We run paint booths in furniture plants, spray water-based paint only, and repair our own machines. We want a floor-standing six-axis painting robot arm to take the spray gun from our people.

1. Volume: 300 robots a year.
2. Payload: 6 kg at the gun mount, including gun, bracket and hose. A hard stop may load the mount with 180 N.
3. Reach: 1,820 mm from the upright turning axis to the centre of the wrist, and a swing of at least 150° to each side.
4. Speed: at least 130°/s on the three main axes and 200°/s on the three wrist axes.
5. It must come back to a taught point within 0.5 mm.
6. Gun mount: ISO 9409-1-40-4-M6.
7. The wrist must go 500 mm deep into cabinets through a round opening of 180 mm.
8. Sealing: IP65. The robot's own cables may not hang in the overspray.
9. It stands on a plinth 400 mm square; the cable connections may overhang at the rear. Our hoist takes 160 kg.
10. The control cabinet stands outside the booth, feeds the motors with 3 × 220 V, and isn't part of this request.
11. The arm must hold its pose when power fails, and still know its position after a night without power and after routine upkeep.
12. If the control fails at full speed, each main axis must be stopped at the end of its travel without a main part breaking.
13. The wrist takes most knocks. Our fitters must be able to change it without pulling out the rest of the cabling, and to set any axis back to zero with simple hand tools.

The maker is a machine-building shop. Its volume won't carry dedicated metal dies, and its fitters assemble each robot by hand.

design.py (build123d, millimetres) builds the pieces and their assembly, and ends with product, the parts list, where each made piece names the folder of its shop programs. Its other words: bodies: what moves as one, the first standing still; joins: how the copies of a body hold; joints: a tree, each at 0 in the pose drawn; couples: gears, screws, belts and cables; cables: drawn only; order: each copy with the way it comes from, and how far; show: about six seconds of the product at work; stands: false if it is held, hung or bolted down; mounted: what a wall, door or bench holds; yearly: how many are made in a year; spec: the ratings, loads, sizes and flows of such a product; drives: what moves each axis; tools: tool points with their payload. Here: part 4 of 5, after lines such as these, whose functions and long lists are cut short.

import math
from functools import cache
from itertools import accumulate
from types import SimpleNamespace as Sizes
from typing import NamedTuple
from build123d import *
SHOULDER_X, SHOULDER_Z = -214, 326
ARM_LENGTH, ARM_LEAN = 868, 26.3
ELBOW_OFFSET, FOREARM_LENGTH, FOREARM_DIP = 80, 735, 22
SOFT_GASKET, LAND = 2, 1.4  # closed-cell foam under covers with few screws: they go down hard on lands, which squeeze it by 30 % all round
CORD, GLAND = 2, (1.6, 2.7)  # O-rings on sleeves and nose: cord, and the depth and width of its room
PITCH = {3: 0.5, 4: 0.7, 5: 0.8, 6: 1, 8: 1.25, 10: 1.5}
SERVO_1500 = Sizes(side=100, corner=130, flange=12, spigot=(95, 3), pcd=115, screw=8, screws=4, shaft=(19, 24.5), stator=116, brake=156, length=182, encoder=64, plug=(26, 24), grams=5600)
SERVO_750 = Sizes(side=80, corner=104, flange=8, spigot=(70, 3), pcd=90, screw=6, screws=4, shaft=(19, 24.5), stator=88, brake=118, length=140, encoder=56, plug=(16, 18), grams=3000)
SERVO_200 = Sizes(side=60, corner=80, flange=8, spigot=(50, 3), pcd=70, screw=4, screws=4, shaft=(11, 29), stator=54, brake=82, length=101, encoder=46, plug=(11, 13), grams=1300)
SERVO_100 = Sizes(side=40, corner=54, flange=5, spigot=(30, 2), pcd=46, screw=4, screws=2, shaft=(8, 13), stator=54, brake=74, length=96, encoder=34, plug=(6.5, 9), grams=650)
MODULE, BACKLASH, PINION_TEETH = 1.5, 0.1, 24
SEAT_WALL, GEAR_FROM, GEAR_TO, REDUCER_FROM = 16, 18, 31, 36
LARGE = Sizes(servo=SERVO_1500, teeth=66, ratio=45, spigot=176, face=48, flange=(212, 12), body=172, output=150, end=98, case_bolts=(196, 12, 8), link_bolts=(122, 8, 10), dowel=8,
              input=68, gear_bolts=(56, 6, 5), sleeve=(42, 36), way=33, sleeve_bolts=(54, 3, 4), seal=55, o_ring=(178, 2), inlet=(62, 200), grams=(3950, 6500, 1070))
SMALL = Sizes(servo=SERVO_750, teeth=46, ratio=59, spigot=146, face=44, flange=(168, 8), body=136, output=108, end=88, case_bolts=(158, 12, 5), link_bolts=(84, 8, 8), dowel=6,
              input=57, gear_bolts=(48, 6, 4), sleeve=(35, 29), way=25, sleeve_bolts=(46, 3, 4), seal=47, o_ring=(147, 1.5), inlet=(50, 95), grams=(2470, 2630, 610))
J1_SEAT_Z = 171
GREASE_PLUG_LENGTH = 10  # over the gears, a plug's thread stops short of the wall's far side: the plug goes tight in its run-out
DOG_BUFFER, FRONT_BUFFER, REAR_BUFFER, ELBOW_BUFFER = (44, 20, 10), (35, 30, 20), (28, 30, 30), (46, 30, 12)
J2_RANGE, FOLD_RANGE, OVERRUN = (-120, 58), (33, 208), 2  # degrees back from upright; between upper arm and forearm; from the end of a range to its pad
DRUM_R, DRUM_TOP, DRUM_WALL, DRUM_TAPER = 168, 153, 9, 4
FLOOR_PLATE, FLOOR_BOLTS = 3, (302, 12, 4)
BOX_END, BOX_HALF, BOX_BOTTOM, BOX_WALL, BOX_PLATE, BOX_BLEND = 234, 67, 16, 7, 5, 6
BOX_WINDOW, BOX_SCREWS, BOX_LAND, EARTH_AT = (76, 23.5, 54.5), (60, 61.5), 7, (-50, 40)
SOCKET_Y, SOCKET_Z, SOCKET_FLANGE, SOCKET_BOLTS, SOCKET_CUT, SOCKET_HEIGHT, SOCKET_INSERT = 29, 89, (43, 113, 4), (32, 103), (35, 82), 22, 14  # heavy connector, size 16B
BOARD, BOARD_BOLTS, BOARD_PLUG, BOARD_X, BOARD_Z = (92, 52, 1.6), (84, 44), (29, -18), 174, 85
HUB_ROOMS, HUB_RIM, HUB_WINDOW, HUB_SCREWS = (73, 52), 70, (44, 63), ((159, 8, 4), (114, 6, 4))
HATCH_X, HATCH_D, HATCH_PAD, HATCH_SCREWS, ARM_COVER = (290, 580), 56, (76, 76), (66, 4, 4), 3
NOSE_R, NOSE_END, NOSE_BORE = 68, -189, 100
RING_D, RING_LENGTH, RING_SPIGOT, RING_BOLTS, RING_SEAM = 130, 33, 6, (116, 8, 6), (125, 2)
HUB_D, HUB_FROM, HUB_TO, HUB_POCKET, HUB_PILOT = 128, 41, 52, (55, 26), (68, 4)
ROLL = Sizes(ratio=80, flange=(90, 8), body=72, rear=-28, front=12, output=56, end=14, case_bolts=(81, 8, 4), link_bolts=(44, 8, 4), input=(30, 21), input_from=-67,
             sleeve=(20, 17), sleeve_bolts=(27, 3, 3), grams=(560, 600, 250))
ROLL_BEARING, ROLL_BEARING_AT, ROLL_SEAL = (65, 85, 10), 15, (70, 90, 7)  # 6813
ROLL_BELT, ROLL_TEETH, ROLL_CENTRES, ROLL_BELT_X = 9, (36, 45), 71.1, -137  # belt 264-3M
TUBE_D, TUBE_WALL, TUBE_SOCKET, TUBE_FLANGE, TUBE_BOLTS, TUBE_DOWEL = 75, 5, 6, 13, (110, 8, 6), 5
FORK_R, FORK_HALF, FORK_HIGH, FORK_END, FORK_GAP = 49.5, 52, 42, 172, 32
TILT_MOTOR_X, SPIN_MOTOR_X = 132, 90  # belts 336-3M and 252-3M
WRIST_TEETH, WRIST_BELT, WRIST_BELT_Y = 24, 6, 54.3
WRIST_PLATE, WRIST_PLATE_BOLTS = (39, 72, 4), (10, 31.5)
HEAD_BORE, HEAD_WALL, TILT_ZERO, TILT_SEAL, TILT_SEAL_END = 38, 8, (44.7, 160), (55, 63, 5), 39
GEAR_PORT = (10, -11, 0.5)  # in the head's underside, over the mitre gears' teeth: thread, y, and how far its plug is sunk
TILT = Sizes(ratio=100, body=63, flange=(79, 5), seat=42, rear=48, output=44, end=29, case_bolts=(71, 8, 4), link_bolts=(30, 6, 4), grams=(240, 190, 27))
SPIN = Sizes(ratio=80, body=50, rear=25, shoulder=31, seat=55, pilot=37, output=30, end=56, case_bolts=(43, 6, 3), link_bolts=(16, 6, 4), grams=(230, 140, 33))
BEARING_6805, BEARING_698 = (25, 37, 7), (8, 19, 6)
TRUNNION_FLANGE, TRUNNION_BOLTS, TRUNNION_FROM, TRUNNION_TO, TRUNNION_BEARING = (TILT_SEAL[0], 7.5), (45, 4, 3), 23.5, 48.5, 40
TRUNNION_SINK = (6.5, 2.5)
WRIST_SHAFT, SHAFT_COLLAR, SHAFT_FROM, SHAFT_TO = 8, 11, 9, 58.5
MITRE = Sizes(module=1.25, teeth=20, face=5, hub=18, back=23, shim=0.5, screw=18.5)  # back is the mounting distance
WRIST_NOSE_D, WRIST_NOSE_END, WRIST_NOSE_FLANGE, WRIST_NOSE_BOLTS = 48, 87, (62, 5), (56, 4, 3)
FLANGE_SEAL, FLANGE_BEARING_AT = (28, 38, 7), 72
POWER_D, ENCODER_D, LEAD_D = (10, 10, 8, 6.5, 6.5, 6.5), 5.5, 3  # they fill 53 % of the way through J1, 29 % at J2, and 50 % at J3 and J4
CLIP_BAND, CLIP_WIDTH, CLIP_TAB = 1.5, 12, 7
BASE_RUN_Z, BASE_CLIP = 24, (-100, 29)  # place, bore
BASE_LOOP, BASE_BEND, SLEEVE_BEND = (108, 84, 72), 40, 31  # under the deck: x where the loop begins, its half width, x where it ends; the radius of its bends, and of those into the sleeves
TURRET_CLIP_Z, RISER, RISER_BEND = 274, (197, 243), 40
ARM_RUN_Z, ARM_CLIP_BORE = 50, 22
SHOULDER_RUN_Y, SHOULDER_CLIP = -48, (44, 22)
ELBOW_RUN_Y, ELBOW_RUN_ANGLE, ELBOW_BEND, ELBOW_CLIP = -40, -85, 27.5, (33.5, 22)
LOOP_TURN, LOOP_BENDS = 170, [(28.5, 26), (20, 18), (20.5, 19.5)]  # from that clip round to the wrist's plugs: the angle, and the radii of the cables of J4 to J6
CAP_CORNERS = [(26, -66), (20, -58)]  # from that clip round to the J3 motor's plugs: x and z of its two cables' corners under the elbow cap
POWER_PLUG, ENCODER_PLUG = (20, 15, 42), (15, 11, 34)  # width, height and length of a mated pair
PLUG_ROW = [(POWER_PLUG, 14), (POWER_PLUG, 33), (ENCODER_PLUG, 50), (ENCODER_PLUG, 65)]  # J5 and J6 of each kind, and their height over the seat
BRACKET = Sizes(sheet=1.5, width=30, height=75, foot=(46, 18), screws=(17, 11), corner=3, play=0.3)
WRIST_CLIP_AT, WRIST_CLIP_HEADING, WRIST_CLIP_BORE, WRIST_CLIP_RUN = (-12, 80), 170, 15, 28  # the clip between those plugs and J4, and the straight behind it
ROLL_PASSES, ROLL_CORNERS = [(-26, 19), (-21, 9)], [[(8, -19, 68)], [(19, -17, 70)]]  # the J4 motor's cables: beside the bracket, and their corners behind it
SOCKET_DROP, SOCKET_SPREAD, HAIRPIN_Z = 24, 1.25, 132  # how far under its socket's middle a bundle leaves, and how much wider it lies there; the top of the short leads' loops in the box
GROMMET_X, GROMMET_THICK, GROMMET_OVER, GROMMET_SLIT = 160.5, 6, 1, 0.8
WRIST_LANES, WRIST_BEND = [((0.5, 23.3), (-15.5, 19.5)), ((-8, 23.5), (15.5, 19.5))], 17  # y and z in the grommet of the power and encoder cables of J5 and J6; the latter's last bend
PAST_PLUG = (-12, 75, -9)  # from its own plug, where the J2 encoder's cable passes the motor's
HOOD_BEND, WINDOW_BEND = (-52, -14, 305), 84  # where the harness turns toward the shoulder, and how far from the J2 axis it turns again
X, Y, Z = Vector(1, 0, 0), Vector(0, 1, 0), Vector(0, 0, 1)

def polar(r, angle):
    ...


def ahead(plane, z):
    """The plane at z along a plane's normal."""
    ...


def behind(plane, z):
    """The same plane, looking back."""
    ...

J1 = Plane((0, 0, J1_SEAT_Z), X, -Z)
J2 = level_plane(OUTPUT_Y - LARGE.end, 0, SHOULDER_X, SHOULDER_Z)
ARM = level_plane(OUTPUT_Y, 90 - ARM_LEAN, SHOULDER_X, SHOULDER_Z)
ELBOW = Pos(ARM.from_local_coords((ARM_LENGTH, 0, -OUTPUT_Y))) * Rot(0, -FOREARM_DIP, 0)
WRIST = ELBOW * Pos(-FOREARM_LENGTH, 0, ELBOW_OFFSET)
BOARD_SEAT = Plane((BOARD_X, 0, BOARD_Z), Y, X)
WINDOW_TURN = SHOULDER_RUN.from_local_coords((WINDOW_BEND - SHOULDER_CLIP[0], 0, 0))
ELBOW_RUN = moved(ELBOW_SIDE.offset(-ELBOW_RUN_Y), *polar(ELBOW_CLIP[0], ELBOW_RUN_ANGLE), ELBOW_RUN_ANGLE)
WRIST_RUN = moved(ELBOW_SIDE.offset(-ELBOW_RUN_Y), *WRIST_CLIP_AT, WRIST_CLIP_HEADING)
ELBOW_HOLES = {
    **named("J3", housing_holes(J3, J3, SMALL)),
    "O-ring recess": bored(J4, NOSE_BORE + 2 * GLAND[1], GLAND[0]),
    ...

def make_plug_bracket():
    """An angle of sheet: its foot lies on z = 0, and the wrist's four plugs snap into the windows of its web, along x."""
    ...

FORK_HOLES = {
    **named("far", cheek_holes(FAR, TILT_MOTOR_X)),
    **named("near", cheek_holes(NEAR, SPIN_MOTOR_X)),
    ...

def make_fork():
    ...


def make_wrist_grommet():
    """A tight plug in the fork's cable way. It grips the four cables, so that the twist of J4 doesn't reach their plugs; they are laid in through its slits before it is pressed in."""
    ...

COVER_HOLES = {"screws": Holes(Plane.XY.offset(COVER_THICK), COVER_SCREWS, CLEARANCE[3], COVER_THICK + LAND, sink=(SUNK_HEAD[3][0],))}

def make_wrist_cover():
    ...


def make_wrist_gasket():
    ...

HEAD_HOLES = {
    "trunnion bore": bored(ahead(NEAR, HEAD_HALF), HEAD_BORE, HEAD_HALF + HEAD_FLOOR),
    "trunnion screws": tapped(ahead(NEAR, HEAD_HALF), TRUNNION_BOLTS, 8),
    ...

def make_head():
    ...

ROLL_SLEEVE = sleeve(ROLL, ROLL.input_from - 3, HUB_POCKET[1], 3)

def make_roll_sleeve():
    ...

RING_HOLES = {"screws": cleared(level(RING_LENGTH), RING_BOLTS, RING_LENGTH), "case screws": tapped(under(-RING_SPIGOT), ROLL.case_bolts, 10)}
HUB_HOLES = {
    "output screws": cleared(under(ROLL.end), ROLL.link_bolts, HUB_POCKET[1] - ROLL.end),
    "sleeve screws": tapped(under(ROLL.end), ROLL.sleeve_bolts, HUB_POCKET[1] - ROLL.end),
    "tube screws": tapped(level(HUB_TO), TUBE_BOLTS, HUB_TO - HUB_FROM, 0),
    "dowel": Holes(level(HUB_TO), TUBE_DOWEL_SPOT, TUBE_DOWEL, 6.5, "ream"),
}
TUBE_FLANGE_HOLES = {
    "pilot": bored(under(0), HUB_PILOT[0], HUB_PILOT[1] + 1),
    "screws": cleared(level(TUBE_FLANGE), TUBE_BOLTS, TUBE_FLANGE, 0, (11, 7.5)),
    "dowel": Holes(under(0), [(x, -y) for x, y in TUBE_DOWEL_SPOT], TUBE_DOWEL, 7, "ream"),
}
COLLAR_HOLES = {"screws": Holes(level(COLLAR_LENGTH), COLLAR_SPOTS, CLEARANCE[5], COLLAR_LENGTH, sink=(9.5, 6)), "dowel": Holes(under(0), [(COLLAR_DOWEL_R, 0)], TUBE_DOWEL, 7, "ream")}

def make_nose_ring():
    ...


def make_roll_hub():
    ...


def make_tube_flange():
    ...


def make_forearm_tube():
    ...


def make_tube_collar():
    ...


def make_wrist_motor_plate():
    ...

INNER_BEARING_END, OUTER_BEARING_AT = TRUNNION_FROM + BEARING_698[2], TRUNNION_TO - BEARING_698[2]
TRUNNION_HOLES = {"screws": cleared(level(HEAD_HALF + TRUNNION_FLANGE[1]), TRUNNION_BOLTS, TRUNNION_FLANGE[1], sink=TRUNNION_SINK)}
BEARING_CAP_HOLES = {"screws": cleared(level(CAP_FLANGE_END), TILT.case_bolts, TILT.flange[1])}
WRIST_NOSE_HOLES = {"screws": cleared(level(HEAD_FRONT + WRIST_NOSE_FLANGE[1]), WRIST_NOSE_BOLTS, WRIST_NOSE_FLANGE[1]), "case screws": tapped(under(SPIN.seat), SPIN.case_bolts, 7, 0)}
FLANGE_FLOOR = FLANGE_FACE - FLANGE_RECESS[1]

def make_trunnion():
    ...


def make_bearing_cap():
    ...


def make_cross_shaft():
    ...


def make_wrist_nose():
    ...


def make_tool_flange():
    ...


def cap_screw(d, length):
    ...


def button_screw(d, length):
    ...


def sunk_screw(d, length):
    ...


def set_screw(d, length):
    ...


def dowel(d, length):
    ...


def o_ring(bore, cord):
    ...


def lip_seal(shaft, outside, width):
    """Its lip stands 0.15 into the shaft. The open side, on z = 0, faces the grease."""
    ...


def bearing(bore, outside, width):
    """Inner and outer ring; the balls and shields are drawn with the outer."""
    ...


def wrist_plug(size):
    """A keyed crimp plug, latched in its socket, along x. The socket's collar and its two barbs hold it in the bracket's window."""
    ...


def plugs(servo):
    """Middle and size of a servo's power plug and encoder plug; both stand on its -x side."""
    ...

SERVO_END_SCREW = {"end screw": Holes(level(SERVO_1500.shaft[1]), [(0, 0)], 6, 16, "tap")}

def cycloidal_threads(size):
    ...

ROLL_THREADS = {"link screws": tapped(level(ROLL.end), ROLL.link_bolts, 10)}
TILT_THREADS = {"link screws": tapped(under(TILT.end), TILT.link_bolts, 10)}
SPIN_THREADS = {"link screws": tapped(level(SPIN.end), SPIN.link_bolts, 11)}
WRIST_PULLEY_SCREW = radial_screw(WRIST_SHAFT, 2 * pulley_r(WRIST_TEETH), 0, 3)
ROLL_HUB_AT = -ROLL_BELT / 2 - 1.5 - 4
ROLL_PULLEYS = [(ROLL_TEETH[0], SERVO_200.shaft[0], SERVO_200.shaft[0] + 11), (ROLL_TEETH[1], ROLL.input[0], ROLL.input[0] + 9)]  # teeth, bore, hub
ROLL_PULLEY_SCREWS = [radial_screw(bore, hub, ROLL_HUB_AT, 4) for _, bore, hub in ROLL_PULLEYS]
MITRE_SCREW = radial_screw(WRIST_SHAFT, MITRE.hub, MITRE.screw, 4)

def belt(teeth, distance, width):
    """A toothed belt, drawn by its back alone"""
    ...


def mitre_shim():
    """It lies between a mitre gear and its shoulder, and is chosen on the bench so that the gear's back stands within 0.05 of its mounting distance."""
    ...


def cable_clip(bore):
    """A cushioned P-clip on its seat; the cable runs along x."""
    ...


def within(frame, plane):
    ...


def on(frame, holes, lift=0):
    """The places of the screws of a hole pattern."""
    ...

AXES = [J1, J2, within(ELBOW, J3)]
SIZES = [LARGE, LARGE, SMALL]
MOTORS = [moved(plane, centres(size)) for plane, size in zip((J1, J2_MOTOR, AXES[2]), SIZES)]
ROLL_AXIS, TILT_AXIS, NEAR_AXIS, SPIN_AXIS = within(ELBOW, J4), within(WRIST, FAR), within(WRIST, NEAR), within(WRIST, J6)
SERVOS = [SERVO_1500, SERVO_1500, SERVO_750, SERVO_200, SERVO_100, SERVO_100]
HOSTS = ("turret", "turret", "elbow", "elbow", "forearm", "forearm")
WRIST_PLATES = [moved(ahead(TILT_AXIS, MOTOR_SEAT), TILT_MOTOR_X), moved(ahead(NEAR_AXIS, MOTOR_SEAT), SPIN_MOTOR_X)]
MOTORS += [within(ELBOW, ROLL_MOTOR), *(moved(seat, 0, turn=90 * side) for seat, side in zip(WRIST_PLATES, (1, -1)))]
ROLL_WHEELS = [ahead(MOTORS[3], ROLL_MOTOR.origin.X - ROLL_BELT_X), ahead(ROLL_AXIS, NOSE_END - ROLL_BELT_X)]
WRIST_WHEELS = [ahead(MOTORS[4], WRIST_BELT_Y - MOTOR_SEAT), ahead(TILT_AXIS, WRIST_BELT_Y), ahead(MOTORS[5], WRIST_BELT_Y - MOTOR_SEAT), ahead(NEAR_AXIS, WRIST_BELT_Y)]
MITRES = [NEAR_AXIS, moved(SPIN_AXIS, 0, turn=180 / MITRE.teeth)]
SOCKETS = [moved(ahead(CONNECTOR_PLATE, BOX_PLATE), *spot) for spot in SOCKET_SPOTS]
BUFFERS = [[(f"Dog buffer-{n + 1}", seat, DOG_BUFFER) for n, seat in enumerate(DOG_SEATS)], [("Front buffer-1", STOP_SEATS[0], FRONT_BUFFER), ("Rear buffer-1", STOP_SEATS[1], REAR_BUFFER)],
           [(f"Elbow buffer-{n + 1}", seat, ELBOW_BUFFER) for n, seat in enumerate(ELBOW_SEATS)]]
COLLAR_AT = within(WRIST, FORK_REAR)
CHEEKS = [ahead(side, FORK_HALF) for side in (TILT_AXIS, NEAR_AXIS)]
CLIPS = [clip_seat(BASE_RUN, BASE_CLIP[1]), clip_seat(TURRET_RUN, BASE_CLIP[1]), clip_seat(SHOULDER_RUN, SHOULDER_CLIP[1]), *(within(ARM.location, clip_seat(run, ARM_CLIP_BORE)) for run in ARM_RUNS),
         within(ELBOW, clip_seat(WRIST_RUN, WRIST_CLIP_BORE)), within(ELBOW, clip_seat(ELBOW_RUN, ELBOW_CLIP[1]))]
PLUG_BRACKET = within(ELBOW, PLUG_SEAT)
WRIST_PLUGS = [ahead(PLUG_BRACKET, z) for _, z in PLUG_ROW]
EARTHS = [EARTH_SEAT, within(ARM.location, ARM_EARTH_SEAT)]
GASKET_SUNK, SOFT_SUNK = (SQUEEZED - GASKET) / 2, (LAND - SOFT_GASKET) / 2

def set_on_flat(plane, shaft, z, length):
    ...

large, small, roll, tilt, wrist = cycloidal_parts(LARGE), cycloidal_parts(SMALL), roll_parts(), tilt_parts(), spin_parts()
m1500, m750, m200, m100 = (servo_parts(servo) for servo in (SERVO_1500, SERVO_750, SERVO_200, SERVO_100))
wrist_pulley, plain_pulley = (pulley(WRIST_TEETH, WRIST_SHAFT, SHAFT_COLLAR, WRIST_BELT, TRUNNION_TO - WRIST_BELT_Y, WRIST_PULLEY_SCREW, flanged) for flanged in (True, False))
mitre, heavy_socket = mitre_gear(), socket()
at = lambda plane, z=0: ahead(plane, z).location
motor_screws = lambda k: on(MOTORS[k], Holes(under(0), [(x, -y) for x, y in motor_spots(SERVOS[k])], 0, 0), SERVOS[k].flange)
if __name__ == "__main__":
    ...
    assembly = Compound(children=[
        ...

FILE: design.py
        *[set_on_flat(wheel, size[1], ROLL_HUB_AT, 5) * set_screw(4, 5) for wheel, size in zip(ROLL_WHEELS, ROLL_PULLEYS)],  # Roll pulley screw
        at(ROLL_WHEELS[1]) * belt(ROLL_TEETH[::-1], ROLL_CENTRES, ROLL_BELT),  # Roll belt-1
        at(ROLL_AXIS) * roll.case,  # Roll reducer case-1
        at(ROLL_AXIS) * roll.output,  # Roll reducer output-1
        at(ROLL_AXIS) * roll.input,  # Roll reducer input-1
        *[p * cap_screw(4, 16) for p in on(ROLL_AXIS, RING_HOLES["case screws"], ROLL.flange[1])],  # Roll case screw
        at(ROLL_AXIS) * make_nose_ring(),  # Nose ring-1
        at(ROLL_AXIS, -GLAND[0] / 2) * o_ring(NOSE_BORE, CORD),  # Nose O-ring-1
        *[p * cap_screw(6, 45) for p in on(ROLL_AXIS, RING_HOLES["screws"])],  # Nose ring screw
        at(ROLL_AXIS, ROLL_BEARING_AT) * bearing(*ROLL_BEARING)[0],  # Bearing 6813 inner-1
        at(ROLL_AXIS, ROLL_BEARING_AT) * bearing(*ROLL_BEARING)[1],  # Bearing 6813 outer-1
        at(ROLL_AXIS, RING_LENGTH - ROLL_SEAL[2]) * lip_seal(*ROLL_SEAL),  # Roll seal-1
        at(ROLL_AXIS) * make_roll_hub(),  # Roll hub-1
        *[p * cap_screw(4, 20) for p in on(ROLL_AXIS, ROLL_THREADS["link screws"], HUB_POCKET[1] - ROLL.end)],  # Roll hub screw
        at(ROLL_AXIS) * make_roll_sleeve(),  # Roll sleeve-1
        *[p * cap_screw(3, 10) for p in on(ROLL_AXIS, ROLL_SLEEVE[1]["screws"])],  # Roll sleeve screw
        at(ROLL_AXIS, HUB_TO) * make_tube_flange(),  # Tube flange-1
        at(ROLL_AXIS, HUB_TO + TUBE_FLANGE - TUBE_SOCKET) * make_forearm_tube(),  # Forearm tube-1
        at(COLLAR_AT) * make_tube_collar(),  # Tube collar-1
        *[p * cap_screw(6, 16) for p in on(ahead(ROLL_AXIS, HUB_TO), TUBE_FLANGE_HOLES["screws"], -TUBE_FLANGE_HOLES["screws"].sink[1])],  # Tube screw
        *[p * dowel(TUBE_DOWEL, 12) for p in on(ROLL_AXIS, HUB_HOLES["dowel"], -6) + on(WRIST, FORK_HOLES["dowel"], -6)],  # Tube dowel
        *[p * cap_screw(5, 20) for p in on(COLLAR_AT, COLLAR_HOLES["screws"], -COLLAR_HOLES["screws"].sink[1])],  # Collar screw
        WRIST * make_fork(),  # Fork-1
        at(COLLAR_AT, GROMMET_X - FORK_END) * make_wrist_grommet(),  # Wrist grommet-1
        *[at(MOTORS[k]) * m100.stator for k in (4, 5)],  # Servo 100 W stator
        *[at(MOTORS[k]) * m100.rotor for k in (4, 5)],  # Servo 100 W rotor
        *[at(MOTORS[k]) * m100.brake for k in (4, 5)],  # Servo 100 W brake
        *[at(MOTORS[k]) * m100.encoder for k in (4, 5)],  # Servo 100 W encoder
        *[at(seat) * make_wrist_motor_plate() for seat in WRIST_PLATES],  # Wrist motor plate
        *[p * cap_screw(4, 10) for k in (4, 5) for p in motor_screws(k)],  # Wrist motor screw
        *[p * button_screw(4, 10) for side in ("far", "near") for p in on(WRIST, FORK_HOLES[f"{side} plate screws"], WRIST_PLATE[2])],  # Wrist plate screw
        *[at(wheel) * wrist_pulley for wheel in WRIST_WHEELS[::2]],  # Wrist pulley
        *[at(wheel) * plain_pulley for wheel in WRIST_WHEELS[1::2]],  # Plain pulley
        *[set_on_flat(wheel, WRIST_SHAFT, 0, 6) * set_screw(3, 6) for wheel in WRIST_WHEELS],  # Wrist pulley screw
        at(WRIST_WHEELS[1]) * belt([WRIST_TEETH] * 2, TILT_MOTOR_X, WRIST_BELT),  # Tilt belt-1
        at(WRIST_WHEELS[3]) * belt([WRIST_TEETH] * 2, SPIN_MOTOR_X, WRIST_BELT),  # Spin belt-1
        at(TILT_AXIS) * tilt.case,  # Tilt reducer case-1
        at(TILT_AXIS) * tilt.output,  # Tilt reducer output-1
        at(TILT_AXIS) * tilt.input,  # Tilt reducer input-1
        at(NEAR_AXIS) * make_bearing_cap(),  # Bearing cap-1
        *[p * button_screw(4, 12) for side in (TILT_AXIS, NEAR_AXIS) for p in on(side, BEARING_CAP_HOLES["screws"])],  # Cheek screw
        *[at(behind(side, TILT_SEAL_END)) * lip_seal(*TILT_SEAL) for side in (TILT_AXIS, NEAR_AXIS)],  # Tilt seal
        *[at(cheek, SOFT_SUNK) * make_wrist_gasket() for cheek in CHEEKS],  # Wrist gasket
        *[at(cheek, LAND) * make_wrist_cover() for cheek in CHEEKS],  # Wrist cover
        *[p * sunk_screw(3, 10) for cheek in CHEEKS for p in on(ahead(cheek, LAND), COVER_HOLES["screws"])],  # Wrist cover screw
        WRIST * make_head(),  # Head-1
        *[p * cap_screw(4, 16) for p in on(TILT_AXIS, TILT_THREADS["link screws"], HEAD_WALL)],  # Head screw
        *[p * set_screw(GEAR_PORT[0], GREASE_PLUG_LENGTH) for p in on(WRIST, HEAD_HOLES["port"], -GEAR_PORT[2])],  # Port plug
        at(NEAR_AXIS) * make_trunnion(),  # Trunnion-1
        *[p * button_screw(3, 10) for p in on(NEAR_AXIS, TRUNNION_HOLES["screws"], -TRUNNION_SINK[1])],  # Trunnion screw
        *[p * bearing(*BEARING_6805)[0] for p in (at(NEAR_AXIS, TRUNNION_BEARING), at(SPIN_AXIS, FLANGE_BEARING_AT))],  # Bearing 6805 inner
        *[p * bearing(*BEARING_6805)[1] for p in (at(NEAR_AXIS, TRUNNION_BEARING), at(SPIN_AXIS, FLANGE_BEARING_AT))],  # Bearing 6805 outer
        *[at(NEAR_AXIS, z) * bearing(*BEARING_698)[0] for z in (TRUNNION_FROM, OUTER_BEARING_AT)],  # Bearing 698 inner
        *[at(NEAR_AXIS, z) * bearing(*BEARING_698)[1] for z in (TRUNNION_FROM, OUTER_BEARING_AT)],  # Bearing 698 outer
        at(NEAR_AXIS) * make_cross_shaft(),  # Cross shaft-1
        *[at(plane) * mitre for plane in MITRES],  # Mitre gear
        *[at(plane, MITRE.back) * mitre_shim() for plane in MITRES],  # Mitre shim
        *[set_on_flat(plane, WRIST_SHAFT, MITRE.screw, 5) * set_screw(4, 5) for plane in MITRES],  # Mitre screw
        at(SPIN_AXIS) * wrist.case,  # Spin reducer case-1
        at(SPIN_AXIS) * wrist.output,  # Spin reducer output-1
        at(MITRES[1]) * wrist.input,  # Spin reducer input-1
        *[p * cap_screw(3, 30) for p in on(SPIN_AXIS, WRIST_NOSE_HOLES["case screws"], SPIN.seat - SPIN.shoulder)],  # Spin case screw
        at(SPIN_AXIS) * make_wrist_nose(),  # Wrist nose-1
        *[p * cap_screw(3, 12) for p in on(SPIN_AXIS, WRIST_NOSE_HOLES["screws"])],  # Wrist nose screw
        at(SPIN_AXIS, WRIST_NOSE_END - FLANGE_SEAL[2]) * lip_seal(*FLANGE_SEAL),  # Flange seal-1
        at(SPIN_AXIS) * make_tool_flange(),  # Tool flange-1

        *[p * cap_screw(4, 40) for p in on(SPIN_AXIS, SPIN_THREADS["link screws"], FLANGE_FLOOR - SPIN.end)],  # Flange screw
        at(CLIPS[0]) * cable_clip(BASE_CLIP[1]),  # Base clip-1
        at(CLIPS[1]) * cable_clip(BASE_CLIP[1]),  # Turret clip-1
        *[at(seat) * cable_clip(ARM_CLIP_BORE) for seat in CLIPS[2:-2]],  # Arm clip
        at(CLIPS[-2]) * cable_clip(WRIST_CLIP_BORE),  # Wrist clip-1
        at(CLIPS[-1]) * cable_clip(ELBOW_CLIP[1]),  # Elbow clip-1
        *[at(seat, CLIP_BAND) * cap_screw(4, 8) for seat in CLIPS],  # Clip screw
        at(PLUG_BRACKET) * make_plug_bracket(),  # Plug bracket-1
        *[p * cap_screw(4, 8) for p in on(ELBOW, ELBOW_HOLES["bracket screws"], BRACKET.sheet)],  # Bracket screw
        at(WRIST_PLUGS[0]) * wrist_plug(POWER_PLUG),  # J5 power plug-1
        at(WRIST_PLUGS[1]) * wrist_plug(POWER_PLUG),  # J6 power plug-1
        at(WRIST_PLUGS[2]) * wrist_plug(ENCODER_PLUG),  # J5 encoder plug-1
        at(WRIST_PLUGS[3]) * wrist_plug(ENCODER_PLUG),  # J6 encoder plug-1
    ])


# ================================================================ harness
def bends(*corners):
    """Stations (body, point, direction, side) along straights joined by arcs; a corner is (body, point, bend radius)."""
    points = [Vector(c[1]) for c in corners]
    ways = [(b - a).normalized() for a, b in zip(points, points[1:])]
    side = Y if abs(ways[0].Y) < 0.9 else X
    side = (side - ways[0] * side.dot(ways[0])).normalized()
    stations = [[(corners[0][0], points[0], ways[0], side)]]
    for (body, _, radius), point, a, b in zip(corners[1:], points[1:], ways, ways[1:]):
        angle = a.get_angle(b)
        if angle < 0.01:
            stations.append([(body, point, a, side)])
            continue
        pivot, start = Axis((0, 0, 0), a.cross(b)), point - a * (radius * math.tan(math.radians(angle / 2)))
        centre = start + pivot.direction.cross(a) * radius
        steps = math.ceil(angle / 50)
        stations.append([(body, centre + (start - centre).rotate(pivot, angle * k / steps), a.rotate(pivot, angle * k / steps), side.rotate(pivot, angle * k / steps)) for k in range(steps + 1)])
        side = side.rotate(pivot, angle)
    return stations + [[(corners[-1][0], points[-1], ways[-1], side)]]


def eased(*stations):
    """The stations (body, point, direction), and between each two the one where the two arcs that join them meet."""
    path = [stations[0]]
    for (_, a, u), (body, b, w) in zip(stations, stations[1:]):
        span, along = (b - a).length, (b - a).dot(u + w)
        reach = span ** 2 / (along + math.sqrt(along ** 2 + 2 * (1 - u.dot(w)) * span ** 2))
        first, second = a + u * reach, b - w * reach
        path += [(body, (first + second) / 2, (second - first).normalized()), (body, b, w)]
    return path


def xyz(vector):
    return [round(v, 3) for v in vector]


elbow, fork = (lambda *p: Plane(ELBOW).from_local_coords(p)), (lambda *p: Plane(WRIST).from_local_coords(p))
LOOP_FROM, LOOP_HALF, LOOP_TO = BASE_LOOP
WINDOW_Y, WINDOW_Z = 3, (BOX_WINDOW[1] + BOX_WINDOW[2]) / 2
# The first half of the loop under the deck lets the connector plate come 100 off its box. The second half and the riser, 600 between two clips, take the twist of J1.
IN_BASE = [("base", (DRUM_R - 12, WINDOW_Y, WINDOW_Z), 0), ("base", (LOOP_FROM, WINDOW_Y, WINDOW_Z), BASE_BEND),
           *[("base", (x, side * LOOP_HALF, BASE_RUN_Z), BASE_BEND) for x, side in ((LOOP_FROM, 1), (BASE_CLIP[0], 1), (BASE_CLIP[0], -1), (LOOP_TO, -1), (LOOP_TO, 0))], ("base", (0, 0, BASE_RUN_Z), SLEEVE_BEND)]
IN_TURRET = [("turret", (0, 0, J1_SEAT_Z + 2), 0), ("turret", (0, 0, RISER[0]), RISER_BEND), ("turret", (*HOOD_BEND[:2], RISER[1]), RISER_BEND), ("turret", HOOD_BEND, 45), ("turret", WINDOW_TURN, 30),
             ("turret", (SHOULDER_X, SHOULDER_RUN_Y, SHOULDER_Z), SLEEVE_BEND)]
IN_ARM = [("upper arm", ARM.from_local_coords((x, 0, ARM_RUN_Z)), SLEEVE_BEND) for x in (0, ARM_LENGTH)]
ELBOW_WAY, WRIST_WAY = within(ELBOW, ELBOW_RUN), within(ELBOW, WRIST_RUN)
TRUNK = bends(*IN_BASE, *IN_TURRET, *IN_ARM, ("elbow", elbow(0, ELBOW_RUN_Y, 0), ELBOW_BEND), ("elbow", ELBOW_WAY.from_local_coords((CLIP_WIDTH / 2, 0, 0)), 0))
WRIST_TRUNK = bends(*[("elbow", WRIST_WAY.from_local_coords((x, 0, 0)), ELBOW_BEND) for x in (-CLIP_WIDTH / 2, WRIST_CLIP_RUN)], ("elbow", elbow(-96, 0, ELBOW_OFFSET), ELBOW_BEND),
                    ("elbow", ahead(ROLL_AXIS, ROLL_SLEEVE[0].start - 3).origin, 0), ("forearm", ahead(ROLL_AXIS, HUB_TO).origin, 0), ("forearm", fork(FORK_END + 90, 0, 0), 0))
AT_HOOD, AT_ARM, AT_ELBOW = len(IN_BASE) + 3, len(IN_BASE + IN_TURRET), len(IN_BASE + IN_TURRET + IN_ARM)
# The places of each motor's power and encoder cable in the bundle. All lie packed as far as the hood. From there the others lie in a ring round the J3 power cable;
# the ring turns a little on its way to the elbow's clip, and the four behind the wrist's plugs close up.
BASE_LANES = [((9.3, -0.4), (8.3, -8.1)), ((-9.3, 0.2), (-8.4, 8)), ((0.3, 1.3), (0.4, -11.1)), ((2.8, -5.5), (8.9, 7.4)), ((3.7, 10.5), (-3.1, -4.5)), ((-2.4, 8.1), (-7.9, -7.5))]
WINDOW_LANES = [(-20, 0), (-15, 16)]  # J2's two, as they leave
ARM_LANES = {2: ((0, 0), polar(7.4, 285)), **{k: [polar(7.4, a) for a in angles] for k, angles in {3: (333, 21), 4: (70, 172), 5: (123, 216)}.items()}}
ELBOW_LANES = {2: ((0, 0), polar(7.6, 276)), **{k: [polar(7.6, a) for a in angles] for k, angles in {3: (345, 37), 4: (85, 183), 5: (136, 228)}.items()}}
ROLL_LANES = {k: [polar(4.3, a) for a in angles] for k, angles in {4: (15, 195), 5: (105, 285)}.items()}
EARTH_LANES = (-3.2, -8.8), polar(8.5, 250)


def plug_mouth(k, encoder):
    """The station at which a cable enters a motor's plug: from the side on J4 and for the wrist's power, else along the shaft."""
    middle, size = plugs(SERVOS[k])[encoder]
    outer = middle + X * (min(size.X, 12 if encoder else size.X, SERVOS[k].plug[0]) - size.X) / 2
    beside = Vector(MOTORS[k].to_local_coords(MOTORS[k].origin + (Plane(WRIST).x_dir if k > 3 else -Y)))
    way = -Z if k in (0, 2) and not encoder else beside if k == 3 or k > 3 and not encoder else Z
    return HOSTS[k], MOTORS[k].from_local_coords(outer + way * (size.Z / 2)), MOTORS[k].origin - MOTORS[k].from_local_coords(way)


def bundled(lane, groups):
    """The stations of one place in the bundle."""
    return [(body, point + side * lane[0] + way.cross(side) * lane[1], way) for group in groups for body, point, way, side in group]


def cornered(body, radius, *points):
    """The stations of a single cable round corners."""
    return [station[:3] for group in bends(*[(body, p, radius) for p in points]) for station in group]


def passing(plane, x, y=0, z=0):
    """A station in the elbow that runs along a plane's x."""
    return "elbow", plane.from_local_coords((x, y, z)), plane.x_dir


def lead(d, finish, *stations):
    return {"d": d, "finish": finish, "through": [[body, xyz(point), xyz(way)] for body, point, way in stations]}


def inside_socket(k, x, y):
    return SOCKETS[k].from_local_coords((x, y, -BOX_PLATE - SOCKET_INSERT))


def from_socket(k, lane):
    """The stations from a socket to the hood; the cables leave each socket in the order in which they lie in the bundle."""
    first, *run = bundled(lane, [*TRUNK[:AT_HOOD], TRUNK[AT_HOOD][:1]])
    aside = (first[1] - TRUNK[0][0][1]) * SOCKET_SPREAD
    return eased(("base", inside_socket(k, aside.Y, aside.Z - SOCKET_DROP), -X), first) + run


def elbow_loop(start, end, radius):
    """The stations round the back of the barrel, on which the cables fan out from their clip to the bracket."""
    (body, point, way), out = start, ELBOW_WAY.z_dir
    rise, pivot, spoke = (end[1] - point).dot(out), Axis((0, 0, 0), out), way.cross(out) * radius
    path = eased(start, (body, point - spoke + spoke.rotate(pivot, LOOP_TURN), way.rotate(pivot, LOOP_TURN)), (body, end[1] - out * rise, end[2]))
    runs = list(accumulate((b[1] - a[1]).length for a, b in zip(path, path[1:])))
    phases = [math.pi * run / runs[-1] for run in runs]
    return [(body, p + out * (rise * (1 - math.cos(t)) / 2), (w + out * (rise * math.pi * math.sin(t) / (2 * runs[-1]))).normalized()) for (_, p, w), t in zip(path[1:], phases)]


def wrist_lead(k, encoder, plug):
    """A wrist motor's own lead, from its plug through J4 and the grommet."""
    first, *run = bundled(ROLL_LANES[k][encoder], WRIST_TRUNK)
    (y, z), forward, mouth = WRIST_LANES[k - 4][encoder], -Plane(WRIST).x_dir, plug_mouth(k, encoder)
    grommet = [("forearm", fork(x, y, z), forward) for x in (FORK_END, GROMMET_X)]
    over_motor = [("forearm", fork(TILT_MOTOR_X + x, y, WRIST_LANES[1][0][1]), forward) for x in (8, -5)] * (k - 4)
    across, along = polar(WRIST_BEND, 60)
    in_bend = [("forearm", mouth[1] - mouth[2] * along - forward * (WRIST_BEND - across), (mouth[2] * across + forward * along).normalized())] * encoder
    return eased(plug, first) + run + grommet[:1] + eased(grommet[1], *over_motor, *in_bend, mouth)


def cables(k, encoder):
    """A motor's cable from its socket; those of the wrist are in two lengths."""
    d, finish = (ENCODER_D, "green plastic") if encoder else (POWER_D[k], "orange plastic")
    run, end = from_socket(encoder, BASE_LANES[k][encoder]), plug_mouth(k, encoder)
    body, mouth, way = end
    if k == 0:
        start = run[-1][1]
        return [lead(d, finish, *run[:-1], *(eased(run[-1], end) if encoder else cornered(body, 3 * d, start, *[Vector(p.X, p.Y, start.Z + 3 * d + 1) for p in (start, mouth)], mouth)))]
    run += bundled(BASE_LANES[k][encoder], [TRUNK[AT_HOOD][1:]])
    if k == 1:
        return [lead(d, finish, *run[:-1], *eased(run[-1], *bundled(WINDOW_LANES[encoder], [TRUNK[AT_HOOD + 1][:1]]), *[(body, mouth + PAST_PLUG, way)] * encoder, end))]
    run += bundled(ARM_LANES[k][encoder], [*TRUNK[AT_HOOD + 1:AT_ELBOW], TRUNK[AT_ELBOW][:1]])
    run[-1:] = eased(run[-1], *bundled(ELBOW_LANES[k][encoder], [TRUNK[AT_ELBOW][-1:], TRUNK[-1]]))
    if k == 2:  # past the clip, which keeps the twist of J3 off their plugs, they loop back under the elbow cap
        (_, start, heading), (x, z), radius = run[-1], CAP_CORNERS[encoder], 3 * d + 1
        back = mouth - way * (radius + 1)
        return [lead(d, finish, *run[:-1], *cornered(body, radius, start, start + heading * radius, elbow(x, back.Y, z), back, mouth))]
    if k == 3:
        beside = passing(PLUG_BRACKET, 0, *ROLL_PASSES[encoder])
        return [lead(d, finish, *run, *elbow_loop(run[-1], beside, LOOP_BENDS[0][encoder]), *cornered(body, 3 * d + 1, beside[1], beside[1] + beside[2] * 10, *[elbow(*p) for p in ROLL_CORNERS[encoder]], mouth - way * (4 * d), mouth)[1:])]
    place = 2 * encoder + k - 4
    ends = [passing(WRIST_PLUGS[place], side * PLUG_ROW[place][0][2] / 2) for side in (-1, 1)]
    return [lead(d, finish, *run, *elbow_loop(run[-1], ends[0], LOOP_BENDS[k - 3][encoder])), lead(d, finish, *wrist_lead(k, encoder, ends[1]))]


def hairpin(finish, start, out, pin):
    """A short lead in the box, with a loop that lets the connector plate come off."""
    side = math.copysign(BOX_HALF - BOX_WALL - 7, pin.Y)
    first = start + out * 18
    corners = [start, first, *([Vector(first.X, side, first.Z)] if out == X else []), Vector(pin.X - 24, side, HAIRPIN_Z), Vector(pin.X - 16, math.copysign(SOCKET_Y - 2, side), HAIRPIN_Z), pin - X * 14, pin]
    return lead(LEAD_D, finish, *cornered("base", 3.3 * LEAD_D, *corners))


def earth_loop(start, mouth):
    """The stations of the arm's earth lead through the first clip, which keeps the twist of J2 off its lug, and round to that lug."""
    lane, lug, radius = ARM.to_local_coords(start), ARM.to_local_coords(mouth), 3.3 * LEAD_D
    far, near, aside = HATCH_X[0] + CLIP_WIDTH + radius, lug.X - radius - 1, lug.Y - 2 * radius - 1
    corners = [(far, lane.Y, lane.Z), (far, aside, lane.Z), (near, aside, lug.Z), (near, lug.Y, lug.Z)]
    return cornered("upper arm", radius, start, *map(ARM.from_local_coords, corners), mouth)[1:]


LUG_MOUTH = (0, 17, 2.5)
EARTH_RUN = bundled(EARTH_LANES[1], TRUNK[AT_HOOD + 1:AT_ARM + 1])
LEADS = [
    hairpin("black plastic", BOARD_SEAT.from_local_coords((*BOARD_PLUG, BOARD[2])), X, inside_socket(1, 0, 0)),
    hairpin("yellow plastic", EARTHS[0].from_local_coords(LUG_MOUTH), Z, inside_socket(0, 0, 0)),
    lead(LEAD_D, "yellow plastic", *from_socket(0, EARTH_LANES[0]), *bundled(EARTH_LANES[0], [TRUNK[AT_HOOD][1:]]), *EARTH_RUN,
         *earth_loop(EARTH_RUN[-1][1], EARTHS[1].from_local_coords(LUG_MOUTH))),
]


# ================================================================ product
def copies(name, *numbers):
    return [f"{name}-{n}" for n in numbers]


COUNTS = {"Floor screw": FLOOR_BOLTS[1], "Connector plate screw": 4, "Socket screw": 8, "Board screw": 4, "Hood screw": 4, "Shoulder cap screw": 4, "Large case screw": 12, "Large output screw": 8,
          "Large gear screw": 6, "Large motor screw": 4, "Small case screw": 12, "Small output screw": 8, "Small gear screw": 6, "Small motor screw": 4, "Sleeve screw": 3, "Liner screw": 3, "Bracket screw": 2,
          "Large output washer": 8, "Small output washer": 8, "Buffer screw": 2, "Hatch gasket": 2, "Hatch cover": 2, "Arm cover screw": HUB_SCREWS[0][1] + HUB_SCREWS[1][1] + 2 * HATCH_SCREWS[1],
          "Stop screw": 2, "Elbow cap screw": 3, "Lid screw": 4, "Roll motor screw": 4, "Roll plate screw": 4, "Roll case screw": 8, "Nose ring screw": 8,
          "Roll hub screw": 8, "Roll sleeve screw": 3, "Tube screw": 8, "Collar screw": 8, "Wrist motor screw": 2, "Wrist plate screw": 4, "Cheek screw": 8, "Wrist cover screw": 5,
          "Head screw": 6, "Trunnion screw": 4, "Spin case screw": 6, "Wrist nose screw": 4, "Flange screw": SPIN.link_bolts[1]}


def each(*names, n=0):
    """The copies of the named pieces that belong to their use number n."""
    return [copy for name in names for count in [COUNTS.get(name, 1)] for copy in copies(name, *range(n * count + 1, (n + 1) * count + 1))]


def threads(holes):
    return [{"male": False, "d": h.d, "pitch": PITCH[h.d], "from": xyz(top.position), "to": xyz(bottom.position)} for h in holes.values() for top, bottom in zip(h.places(), h.places(-h.depth))]


RED, BLACK = "#f5281c paint", "blackened steel"
A356, IRON, ALUMINIUM, GEAR_STEEL, NBR = "aluminium A356", "ductile iron", "aluminium 6061-T6", "case-hardening steel 16MnCr5", "rubber NBR"
MADE = {
    "Base": (IRON, RED), "Turret": (IRON, RED), "Hood": (A356, RED), "Shoulder cap": (A356, RED), "Upper arm": (A356, RED), "Elbow housing": (A356, RED), "Elbow cap": (A356, RED),
    "Elbow lid": (A356, RED), "Fork": (A356, RED), "Wrist cover": (A356, RED), "Head": (ALUMINIUM, RED), "Elbow stop": (ALUMINIUM, "#8c140e paint"), "Nose ring": (ALUMINIUM, RED),
    "Tube flange": (ALUMINIUM, RED), "Forearm tube": (ALUMINIUM, RED), "Tube collar": (ALUMINIUM, RED), "Wrist nose": (ALUMINIUM, RED), "Bearing cap": (ALUMINIUM, "aluminium"),
    "Roll hub": ("steel C45", RED), "Stop post": ("mild steel S235", RED), "Trunnion": ("alloy steel 42CrMo4", BLACK), "Cross shaft": ("steel C45", "steel"), "Tool flange": ("alloy steel 42CrMo4", BLACK),
    "Pinion": (GEAR_STEEL, "steel"), "Large centre gear": (GEAR_STEEL, "steel"), "Small centre gear": (GEAR_STEEL, "steel"),
    "Large sleeve": ("steel C45", BLACK), "Small sleeve": ("steel C45", BLACK), "Roll sleeve": ("acetal (POM)", "white plastic"),
    "Floor plate": ("mild steel S235", "zinc steel"), "Roll motor plate": ("mild steel S235", "zinc steel"), "Wrist motor plate": ("mild steel S235", "zinc steel"), "End washer": ("mild steel S235", "zinc steel"),
    "Connector plate": ("mild steel S235", RED), "Battery board": ("FR4", "green plastic"), "Hood seal": ("foam", "#b01c14 rubber"),
    **{f"{name} gasket": ("foam" if name in ("Box", "Elbow", "Wrist") else NBR, "#b01c14 rubber") for name in ("Floor", "Box", "Hood", "Shoulder", "Arm", "Arm top", "Hatch", "Elbow", "Lid", "Wrist")},
    **{f"{name} cover": ("aluminium 5052-H32", RED) for name in ("Arm", "Arm top", "Hatch")}, "Wrist grommet": (NBR, "black rubber"),
    "Large liner": ("acetal (POM)", "white plastic"), "Small liner": ("acetal (POM)", "white plastic"), "Plug bracket": ("mild steel S235", "zinc steel"),
}
# Cap screws are class 12.9, button and countersunk screws 10.9. All go in with thread locker, which also seals the through holes.
# The output screws are tightened to 25 kN (M10) and 15 kN (M8): their washers press the castings with under 120 MPa, and friction carries 1.5 times the drives' peak.
SCREWS = {
    "ISO4762 M3x8": ["Board screw", "Liner screw"], "ISO4762 M3x10": ["Roll sleeve screw"], "ISO4762 M3x12": ["Wrist nose screw"], "ISO4762 M3x30": ["Spin case screw"],
    "ISO4762 M4x8": ["Socket screw", "Clip screw", "Bracket screw"], "ISO4762 M4x10": ["Wrist motor screw"], "ISO4762 M4x12": ["Small gear screw", "Sleeve screw", "Lid screw", "Roll motor screw"],
    "ISO4762 M4x16": ["Roll case screw", "Head screw"], "ISO4762 M4x20": ["Roll hub screw"], "ISO4762 M4x40": ["Flange screw"],
    "ISO4762 M5x8": ["Earth screw"], "ISO4762 M5x12": ["Large gear screw"], "ISO4762 M5x14": ["Roll plate screw"], "ISO4762 M5x20": ["Hood screw", "Shoulder cap screw", "Small case screw", "Collar screw"],
    "ISO4762 M5x30": ["Elbow cap screw"], "ISO4762 M6x16": ["Tube screw"], "ISO4762 M6x20": ["Small motor screw"], "ISO4762 M6x45": ["Nose ring screw"],
    "ISO4762 M8x25": ["Large motor screw"], "ISO4762 M8x30": ["Small output screw", "Large case screw"], "ISO4762 M8x50": ["Stop screw"], "ISO4762 M10x30": ["Large output screw"],
    "ISO7380 M3x10": ["Trunnion screw"], "ISO7380 M4x10": ["Floor screw", "Wrist plate screw", "Buffer screw"], "ISO7380 M4x12": ["Connector plate screw", "Arm cover screw", "Cheek screw"], "ISO7380 M6x16": ["End screw"],
    "ISO10642 M3x10": ["Wrist cover screw"], "ISO4026 M3x6": ["Wrist pulley screw"], "ISO4026 M4x5": ["Roll pulley screw", "Mitre screw"], "ISO4026 M8x10": ["Grease plug", "Outlet plug"], "ISO4026 M10x10": ["Port plug"],
}


def servo_unit(watts, servo, torque):
    name = f"AC servo motor {watts} W 220 V, {torque} N m, 3000 rpm, {servo.side} flange, shaft {servo.shaft[0]} x {servo.shaft[1]}, with shaft seal, thermal protector, 24 V brake and 17-bit absolute encoder"
    name += ", flying leads" * (servo is SERVO_100)
    parts = {"stator": (0.58, "dark grey paint"), "rotor": (0.2, "steel"), "brake": (0.19, "black paint"), "encoder": (0.03, "black plastic")}
    unit = {f"Servo {watts} W {part}": {"bought": name, "material": "steel", "finish": finish, "grams": round(share * servo.grams)} for part, (share, finish) in parts.items()}
    if servo.side > 60:
        unit[f"Servo {watts} W rotor"]["threads"] = threads(SERVO_END_SCREW)
    return unit


def reducer_unit(prefix, name, size, output, hollow=None, finish="steel"):
    parts = {"case": (finish, {}), "output": ("steel", output), "input": ("steel", hollow or {})}
    return {f"{prefix} reducer {part}": {"bought": name, "material": "steel", "finish": look, "grams": grams, "threads": threads(holes)} for (part, (look, holes)), grams in zip(parts.items(), size.grams)}


def bought(name, material, finish, grams, holes=None):
    return {"bought": name, "material": material, "finish": finish, "grams": grams, **({"threads": threads(holes)} if holes else {})}


PLUG_KEYS = [("J5", "X"), ("J6", "Y")]
PLUG_NAMES = [f"{joint} {kind} plug" for kind in ("power", "encoder") for joint, _ in PLUG_KEYS]
PIECES = {
    **{name: {"folder": name.lower().replace(" ", "_"), "material": material, "finish": finish} for name, (material, finish) in MADE.items()},
    **{name: {"bought": size, "finish": RED if name in ("Hood screw", "Wrist cover screw", "Wrist nose screw") else BLACK} for size, names in SCREWS.items() for name in names},
    **servo_unit(1500, SERVO_1500, 4.77), **servo_unit(750, SERVO_750, 2.39), **servo_unit(200, SERVO_200, 0.64), **servo_unit(100, SERVO_100, 0.32),
    **reducer_unit("Large", "hollow cycloidal reducer 45:1, 490 N m, with angular-contact main bearings and output seal", LARGE, *cycloidal_threads(LARGE), RED),
    **reducer_unit("Small", "hollow cycloidal reducer 59:1, 200 N m, with angular-contact main bearings and output seal", SMALL, *cycloidal_threads(SMALL), RED),
    **reducer_unit("Roll", "hollow strain wave reducer size 20, 80:1, 44 N m, with crossed-roller bearing", ROLL, ROLL_THREADS),
    **reducer_unit("Tilt", "flat strain wave reducer size 17, 100:1, 27 N m mean load, 37 N m peak, with crossed-roller bearing and input shaft", TILT, TILT_THREADS),
    **reducer_unit("Spin", "strain wave reducer size 14, 80:1, 10 N m, with crossed-roller bearing, and shouldered input shaft in its own bearings", SPIN, SPIN_THREADS),
    **{f"Bearing {size} {part}": {"bought": f"BEARING {size}"} for size in (6805, 698) for part in ("inner", "outer")},  # all 2RS; the 698s have C3 clearance
    "Bearing 6813 inner": bought("ball bearing 6813-2RS, 65 x 85 x 10", "steel", "steel", 45),
    "Bearing 6813 outer": bought("ball bearing 6813-2RS, 65 x 85 x 10", "steel", "steel", 85),
    "Large O-ring": {"bought": "ORING 178x2"}, "Small O-ring": {"bought": "ORING 147x1.5"}, "Nose O-ring": {"bought": "ORING 100x2"},
    "Large sleeve O-ring": {"bought": "ORING 41.5x2"}, "Small sleeve O-ring": {"bought": "ORING 34.5x2"}, "Motor O-ring": {"bought": "ORING 48x3"},
    "Large output washer": {"bought": "ISO7089 M10"}, "Small output washer": {"bought": "ISO7089 M8"},
    "Large dowel": {"bought": "ISO2338 8x16"}, "Small dowel": {"bought": "ISO2338 6x16"}, "Tube dowel": {"bought": "ISO2338 5x12"},
    "Large sleeve seal": bought("lip seal 42 x 55 x 7 FKM", "rubber FKM", "brown rubber", 13),
    "Small sleeve seal": bought("lip seal 35 x 47 x 7 FKM", "rubber FKM", "brown rubber", 10),
    "Roll seal": bought("lip seal 70 x 90 x 7 FKM", "rubber FKM", "black rubber", 28),
    "Flange seal": bought("lip seal 28 x 38 x 7 FKM", "rubber FKM", "black rubber", 6),
    "Tilt seal": bought("lip seal 55 x 63 x 5 FKM", "rubber FKM", "black rubber", 6),
    "Key": bought("parallel key DIN 6885 A 6 x 6 x 16", "steel", "steel", 4),
    **{f"{name} buffer": bought("rectangular polyurethane bumper {} x {} x {}, 95 Shore A, with two counterbored holes".format(*size), "rubber", finish, round(math.prod(size) / 900))
       for name, size, finish in (("Dog", DOG_BUFFER, "#f5281c rubber"), ("Front", FRONT_BUFFER, "#f5281c rubber"), ("Rear", REAR_BUFFER, "#f5281c rubber"), ("Elbow", ELBOW_BUFFER, "#8c140e rubber"))},
    "Roll motor pulley": bought("timing pulley HTD 3M, 36 teeth, bore 11", "aluminium", "aluminium", 32, ROLL_PULLEY_SCREWS[0]),
    "Roll reducer pulley": bought("timing pulley HTD 3M, 45 teeth, bore 30, without flanges", "aluminium", "aluminium", 30, ROLL_PULLEY_SCREWS[1]),
    "Wrist pulley": bought("timing pulley HTD 3M, 24 teeth, bore 8", "aluminium", "aluminium", 8, WRIST_PULLEY_SCREW),
    "Plain pulley": bought("timing pulley HTD 3M, 24 teeth, bore 8, without flanges", "aluminium", "aluminium", 7, WRIST_PULLEY_SCREW),
    "Roll belt": bought("timing belt HTD 264-3M-9", "rubber", "black rubber", 6),
    "Tilt belt": bought("timing belt HTD 336-3M-6", "rubber", "black rubber", 5),
    "Spin belt": bought("timing belt HTD 252-3M-6", "rubber", "black rubber", 4),
    "Mitre gear": bought("mitre bevel gear, module 1.25, 20 teeth, hardened, bore 8", "steel", "steel", 24, MITRE_SCREW),
    "Mitre shim": bought("precision shim ring 8 x 11 x 0.5, from a set of 0.3 to 0.7 in steps of 0.05", "steel", "steel", 0.2),
    "Power socket": bought("heavy connector size 16B, bulkhead housing with two levers and gasket, 40 poles 16 A 500 V", "aluminium", "black paint", 290),
    "Encoder socket": bought("heavy connector size 16B, bulkhead housing with two levers and gasket, 40 poles, shielded, keyed", "aluminium", "black paint", 290),
    "Earth terminal": bought("ring terminal M5, 2.5 mm2", "copper", "tin", 2),
    "Base clip": bought("cushioned P-clip 29", "steel", "black rubber", 15),
    "Turret clip": bought("cushioned P-clip 29", "steel", "black rubber", 15),
    "Arm clip": bought("cushioned P-clip 22", "steel", "black rubber", 12),
    "Elbow clip": bought("cushioned P-clip 22", "steel", "black rubber", 12),
    "Wrist clip": bought("cushioned P-clip 15", "steel", "black rubber", 8),
    # Two sizes and two keys: none of the wrist's four leads mates with another's. The side that comes from the drives has the shrouded female contacts.
    **{f"{joint} power plug": bought(f"latching crimp power connector, plug and snap-in panel socket, 6 poles at 5.08 pitch, 600 V 10 A, leading earth contact, key {key}", "PBT-GF30 V0", "black plastic", 14)
       for joint, key in PLUG_KEYS},
    **{f"{joint} encoder plug": bought(f"latching crimp signal connector, plug and snap-in panel socket, 8 poles at 2.5 pitch for three pairs and the screen, gold contacts, key {key}", "PBT-GF30 V0", "black plastic", 6)
       for joint, key in PLUG_KEYS},
}
WATTS, USE, PREFIX = (1500, 1500, 750, 200, 100, 100), (0, 1, 0, 0, 0, 1), ("Large", "Large", "Small", "Roll", "Tilt", "Spin")


def servo_copies(k, *parts):
    return each(*(f"Servo {WATTS[k]} W {part}" for part in parts or ("stator", "brake", "encoder", "rotor")), n=USE[k])


def housed(k):
    return servo_copies(k, "stator", "brake", "encoder")


def joint_copies(k, *names):
    """Copies of the pieces that J1, J2 and J3 have in their own size."""
    return each(*(f"{PREFIX[k]} {name}" for name in names), n=USE[k])


def fixed_side(k):
    return housed(k) + joint_copies(k, "reducer case", "O-ring", "case screw", "sleeve seal", "motor screw") + each("Grease plug", "Motor O-ring", n=k)


def buffers(k):
    """The two pads of J1, J2 or J3, each with its screws."""
    return [[pad, *each("Buffer screw", n=2 * k + n)] for n, (pad, _, _) in enumerate(BUFFERS[k])]


def driven_side(k):
    return joint_copies(k, "reducer output", "output washer", "output screw", "dowel", "sleeve", "sleeve O-ring", "liner") + each("Sleeve screw", "Liner screw", "Outlet plug", n=k)


ARM_GASKETS, ARM_COVERS = ([f"{name} {kind}" for name in ("Arm", "Arm top", "Hatch")] for kind in ("gasket", "cover"))
BODIES = {
    "base": each("Base") + driven_side(0),
    "turret": each("Turret", "Hood gasket", "Hood seal", "Hood", "Hood screw", "Shoulder gasket", "Shoulder cap", "Shoulder cap screw", "Turret clip", "Arm clip") + copies("Clip screw", 2, 3)
    + sum(buffers(0) + buffers(1), []) + fixed_side(0) + fixed_side(1),
    "upper arm": each("Upper arm", *ARM_GASKETS, *ARM_COVERS, "Arm cover screw", "Elbow stop", "Stop screw") + sum(buffers(2), []) + copies("Arm clip", 2, 3) + copies("Clip screw", 4, 5)
    + each("Earth terminal", "Earth screw", n=1) + driven_side(1) + driven_side(2),
    "elbow": each("Elbow housing", "Elbow gasket", "Elbow cap", "Elbow cap screw", "Lid gasket", "Elbow lid", "Lid screw", "Roll motor plate", "Roll motor screw", "Roll plate screw", "Roll belt",
                  "Roll reducer case", "Roll case screw", "Nose ring", "Nose O-ring", "Nose ring screw", "Bearing 6813 outer", "Roll seal", "Elbow clip", "Wrist clip", "Plug bracket", "Bracket screw", *PLUG_NAMES)
    + copies("Clip screw", 6, 7) + fixed_side(2) + housed(3),
    "forearm": each("Roll reducer output", "Bearing 6813 inner", "Roll hub", "Roll hub screw", "Roll sleeve", "Roll sleeve screw", "Tube flange", "Forearm tube", "Tube collar", "Tube screw", "Collar screw",
                    "Fork", "Wrist grommet", "Tilt belt", "Spin belt", "Tilt reducer case", "Bearing cap", "Bearing 6805 outer") + housed(4) + housed(5)
    + [c for n in (0, 1) for c in each("Tube dowel", "Wrist motor plate", "Wrist motor screw", "Wrist plate screw", "Cheek screw", "Tilt seal", "Wrist gasket", "Wrist cover", "Wrist cover screw", n=n)],
    "head": each("Head", "Head screw", "Tilt reducer output", "Trunnion", "Trunnion screw", "Bearing 6805 inner", "Spin reducer case", "Spin case screw", "Wrist nose", "Wrist nose screw", "Flange seal", "Port plug")
    + ["Bearing 6805 outer-2"] + copies("Bearing 698 outer", 1, 2),
    "flange": each("Tool flange", "Flange screw", "Spin reducer output") + ["Bearing 6805 inner-2"],
    **{f"J{k + 1} rotor": servo_copies(k, "rotor") + each("Key", "Pinion", "End washer", "End screw", n=k) for k in range(3)},
    **{f"J{k + 1} input": joint_copies(k, "reducer input", "centre gear", "gear screw") for k in range(3)},
    "J4 rotor": servo_copies(3, "rotor") + each("Roll motor pulley", "Roll pulley screw"),
    "J4 input": each("Roll reducer input", "Roll reducer pulley") + ["Roll pulley screw-2"],
    "J5 rotor": servo_copies(4, "rotor") + each("Wrist pulley", "Wrist pulley screw"),
    "J5 input": each("Tilt reducer input", "Plain pulley") + ["Wrist pulley screw-2"],
    "J6 rotor": servo_copies(5, "rotor") + ["Wrist pulley-2", "Wrist pulley screw-3"],
    "J6 cross shaft": each("Cross shaft", "Mitre gear", "Mitre shim", "Mitre screw") + copies("Bearing 698 inner", 1, 2) + ["Plain pulley-2", "Wrist pulley screw-4"],
    "J6 input": each("Spin reducer input") + each("Mitre gear", "Mitre shim", "Mitre screw", n=1),
}
FOLD = 90 - ARM_LEAN - FOREARM_DIP


def hinge(name, on, moves, plane, z, limits=None, way=1):
    return {"name": name, "type": "hinge", "on": on, "moves": moves, "at": xyz(ahead(plane, z).origin), "axis": xyz(plane.z_dir * way), **({"range": limits} if limits else {})}


# The ranges are the controller's. Within two degrees past them J1, J2 and J3 meet a pad at each end; the wrist has no stop.
JOINTS = [
    hinge("J1", "base", "turret", J1, LARGE.end - 20, [-170, 170], -1),
    hinge("J2", "turret", "upper arm", J2, LARGE.end - 20, [limit - ARM_LEAN for limit in J2_RANGE]),
    hinge("J3", "upper arm", "elbow", AXES[2], SMALL.end - 20, [limit - FOLD for limit in FOLD_RANGE]),
    hinge("J4", "elbow", "forearm", ROLL_AXIS, ROLL.end, [-180, 180]),
    hinge("J5", "forearm", "head", TILT_AXIS, TILT.seat - 3, [-115, 115]),
    hinge("J6", "head", "flange", SPIN_AXIS, SPIN.seat, [-360, 360]),
    *[hinge(f"J{k + 1} rotor", HOSTS[k], f"J{k + 1} rotor", MOTORS[k], -SERVOS[k].flange) for k in range(6)],
    *[hinge(f"J{k + 1} input", HOSTS[k], f"J{k + 1} input", AXES[k], REDUCER_FROM + 3) for k in range(3)],
    hinge("J4 input", "elbow", "J4 input", ROLL_AXIS, ROLL.rear + 3),
    hinge("J5 input", "forearm", "J5 input", TILT_AXIS, TILT.rear - 2),
    hinge("J6 cross shaft", "head", "J6 cross shaft", NEAR_AXIS, TRUNNION_BEARING),
    hinge("J6 input", "head", "J6 input", SPIN_AXIS, SPIN.shoulder),
]

COUPLES = [
    *[{"follows": f"J{k + 1} input", "drive": f"J{k + 1}", "ratio": way * size.ratio, "between": each(f"{PREFIX[k]} reducer input", f"{PREFIX[k]} reducer output", n=USE[k] if k < 3 else 0), "unit": True}
      for k, (size, way) in enumerate(zip((LARGE, LARGE, SMALL, ROLL, TILT, SPIN), (-1, -1, 1, -1, -1, -1)))],
    *[{"follows": f"J{k + 1} rotor", "drive": f"J{k + 1} input", "ratio": -SIZES[k].teeth / PINION_TEETH, "between": each("Pinion", n=k) + joint_copies(k, "centre gear")} for k in range(3)],
    {"follows": "J4 rotor", "drive": "J4 input", "between": ["Roll motor pulley-1", "Roll reducer pulley-1"], "belt": "Roll belt-1"},
    {"follows": "J5 rotor", "drive": "J5 input", "between": ["Wrist pulley-1", "Plain pulley-1"], "belt": "Tilt belt-1"},
    {"follows": "J6 cross shaft", "drive": "J6 input", "ratio": -1, "between": ["Mitre gear-1", "Mitre gear-2"]},
    {"follows": "J6 rotor", "drive": "J6 cross shaft", "between": ["Wrist pulley-2", "Plain pulley-2"], "belt": "Spin belt-1"},
]
# Rated torque = motor torque x ratio x efficiency (0.85 cycloidal, 0.7 to 0.75 strain wave), and no more than the reducer bears.
# J1 to J3 reach their speed at about 3000 rpm; the wrist motors run at 3700 to 4800 rpm for theirs.
RATINGS = [(490, 1225, 148), (490, 1225, 148), (200, 500, 148), (44, 96, 222), (24, 37, 222), (10, 30, 360)]


def put(names, way=None, travel=60):
    return {"put": names, **({"from": xyz(way), "travel": travel} if way else {})}


def group(name, way, travel, *steps):
    return [{"group": name, "steps": list(steps)}, put([f"@{name}"], way, travel)]


def reducer_steps(k):
    way = AXES[k].z_dir
    return [put(joint_copies(k, "sleeve seal"), way),
            *group(f"J{k + 1} reducer", way, 80, put(joint_copies(k, "reducer case", "reducer output", "reducer input")), put(joint_copies(k, "centre gear"), -way),
                   put(joint_copies(k, "gear screw"), -way), put(joint_copies(k, "O-ring"), -way), put(joint_copies(k, "sleeve O-ring"), way)),
            put(joint_copies(k, "case screw"), way, 80)]


def motor_steps(k):
    way = AXES[k].z_dir
    return [put(each("Grease plug", n=k), -way, 120), put(each("Motor O-ring", n=k), -way, 120),
            *group(f"J{k + 1} motor", -way, 150, put(servo_copies(k)), put(each("Key", n=k), MOTORS[k].x_dir), *[put(each(name, n=k), way) for name in ("Pinion", "End washer", "End screw")]),
            put(joint_copies(k, "motor screw"), -way, 200)]


def link_steps(k):
    way = AXES[k].z_dir
    return [put(joint_copies(k, "output washer"), way, 80), put(joint_copies(k, "output screw"), way, 80), put(joint_copies(k, "sleeve"), way, 170), put(each("Sleeve screw", n=k), way, 80),
            put(joint_copies(k, "liner"), way, 180), put(each("Liner screw", n=k), way, 80), put(each("Outlet plug", n=k), Y, 80)]


def buffer_steps(k):
    return [put(part, seat.z_dir, 40) for (_, seat, _), (pad, *screws) in zip(BUFFERS[k], buffers(k)) for part in ([pad], screws)]


def covered(way, gasket, cover, screws, n=0, travel=150):
    return [put(each(name, n=n), way, travel) for name in (gasket, cover, screws)]


def clipped(name, k):
    return [put([name], CLIPS[k].z_dir, 80), put([f"Clip screw-{k + 1}"], CLIPS[k].z_dir, 80)]


def wrist_motor_steps(n):
    way = WRIST_PLATES[n].z_dir
    return [*group(f"J{n + 5} motor", way, 120, put(servo_copies(4 + n)), put(each("Wrist motor plate", n=n), way), put(each("Wrist motor screw", n=n), -way, 100),
                   put(each("Wrist pulley", n=n), way), put(each("Wrist pulley screw", n=2 * n), MOTORS[4 + n].x_dir)),
            put(each("Wrist plate screw", n=n), way), put(each("Plain pulley", n=n), way), put(each("Wrist pulley screw", n=2 * n + 1), WRIST_WHEELS[2 * n + 1].x_dir, 10)]


def beside_tube(name, places):
    """Screws that come in from the side of the tube, then go along it."""
    aside = [Vector(*tuple(ROLL_AXIS.to_local_coords(place.position))[:2]) * 1.5 for place in places]
    return [{"put": [copy], "path": [xyz(Plane(place).z_dir * 30), xyz(ROLL_AXIS.from_local_coords(way) - ROLL_AXIS.origin)]} for copy, place, way in zip(each(name), places, aside)]


AHEAD, ABOVE = ROLL_AXIS.z_dir, ROLL_AXIS.x_dir
# Flanges that meet metal to metal are laid with flange sealant. Each belt is hung on its motor's pulley, with the motor slid inward, and pushed sideways onto the plain one; the plate's screws are tightened after it.
# The wrist motors come with their leads, which are laid in the grommet before it is pressed in and end in plugs under the elbow cap: wrist and J4 belt come off without the rest of the harness.
# The leads pass the J4 sleeve with their contacts out of their housings. The harness is drawn in the same way once the wrist is on, and clipped; the clip in the base is reached only with the robot off its anchors.
# Each dowel is pressed into its bare link, on an anvil, so that no press force passes a reducer's bearings.
ORDER = [
    put(each("Base")), put(each("Stop post"), Z), put(joint_copies(0, "dowel"), Z),
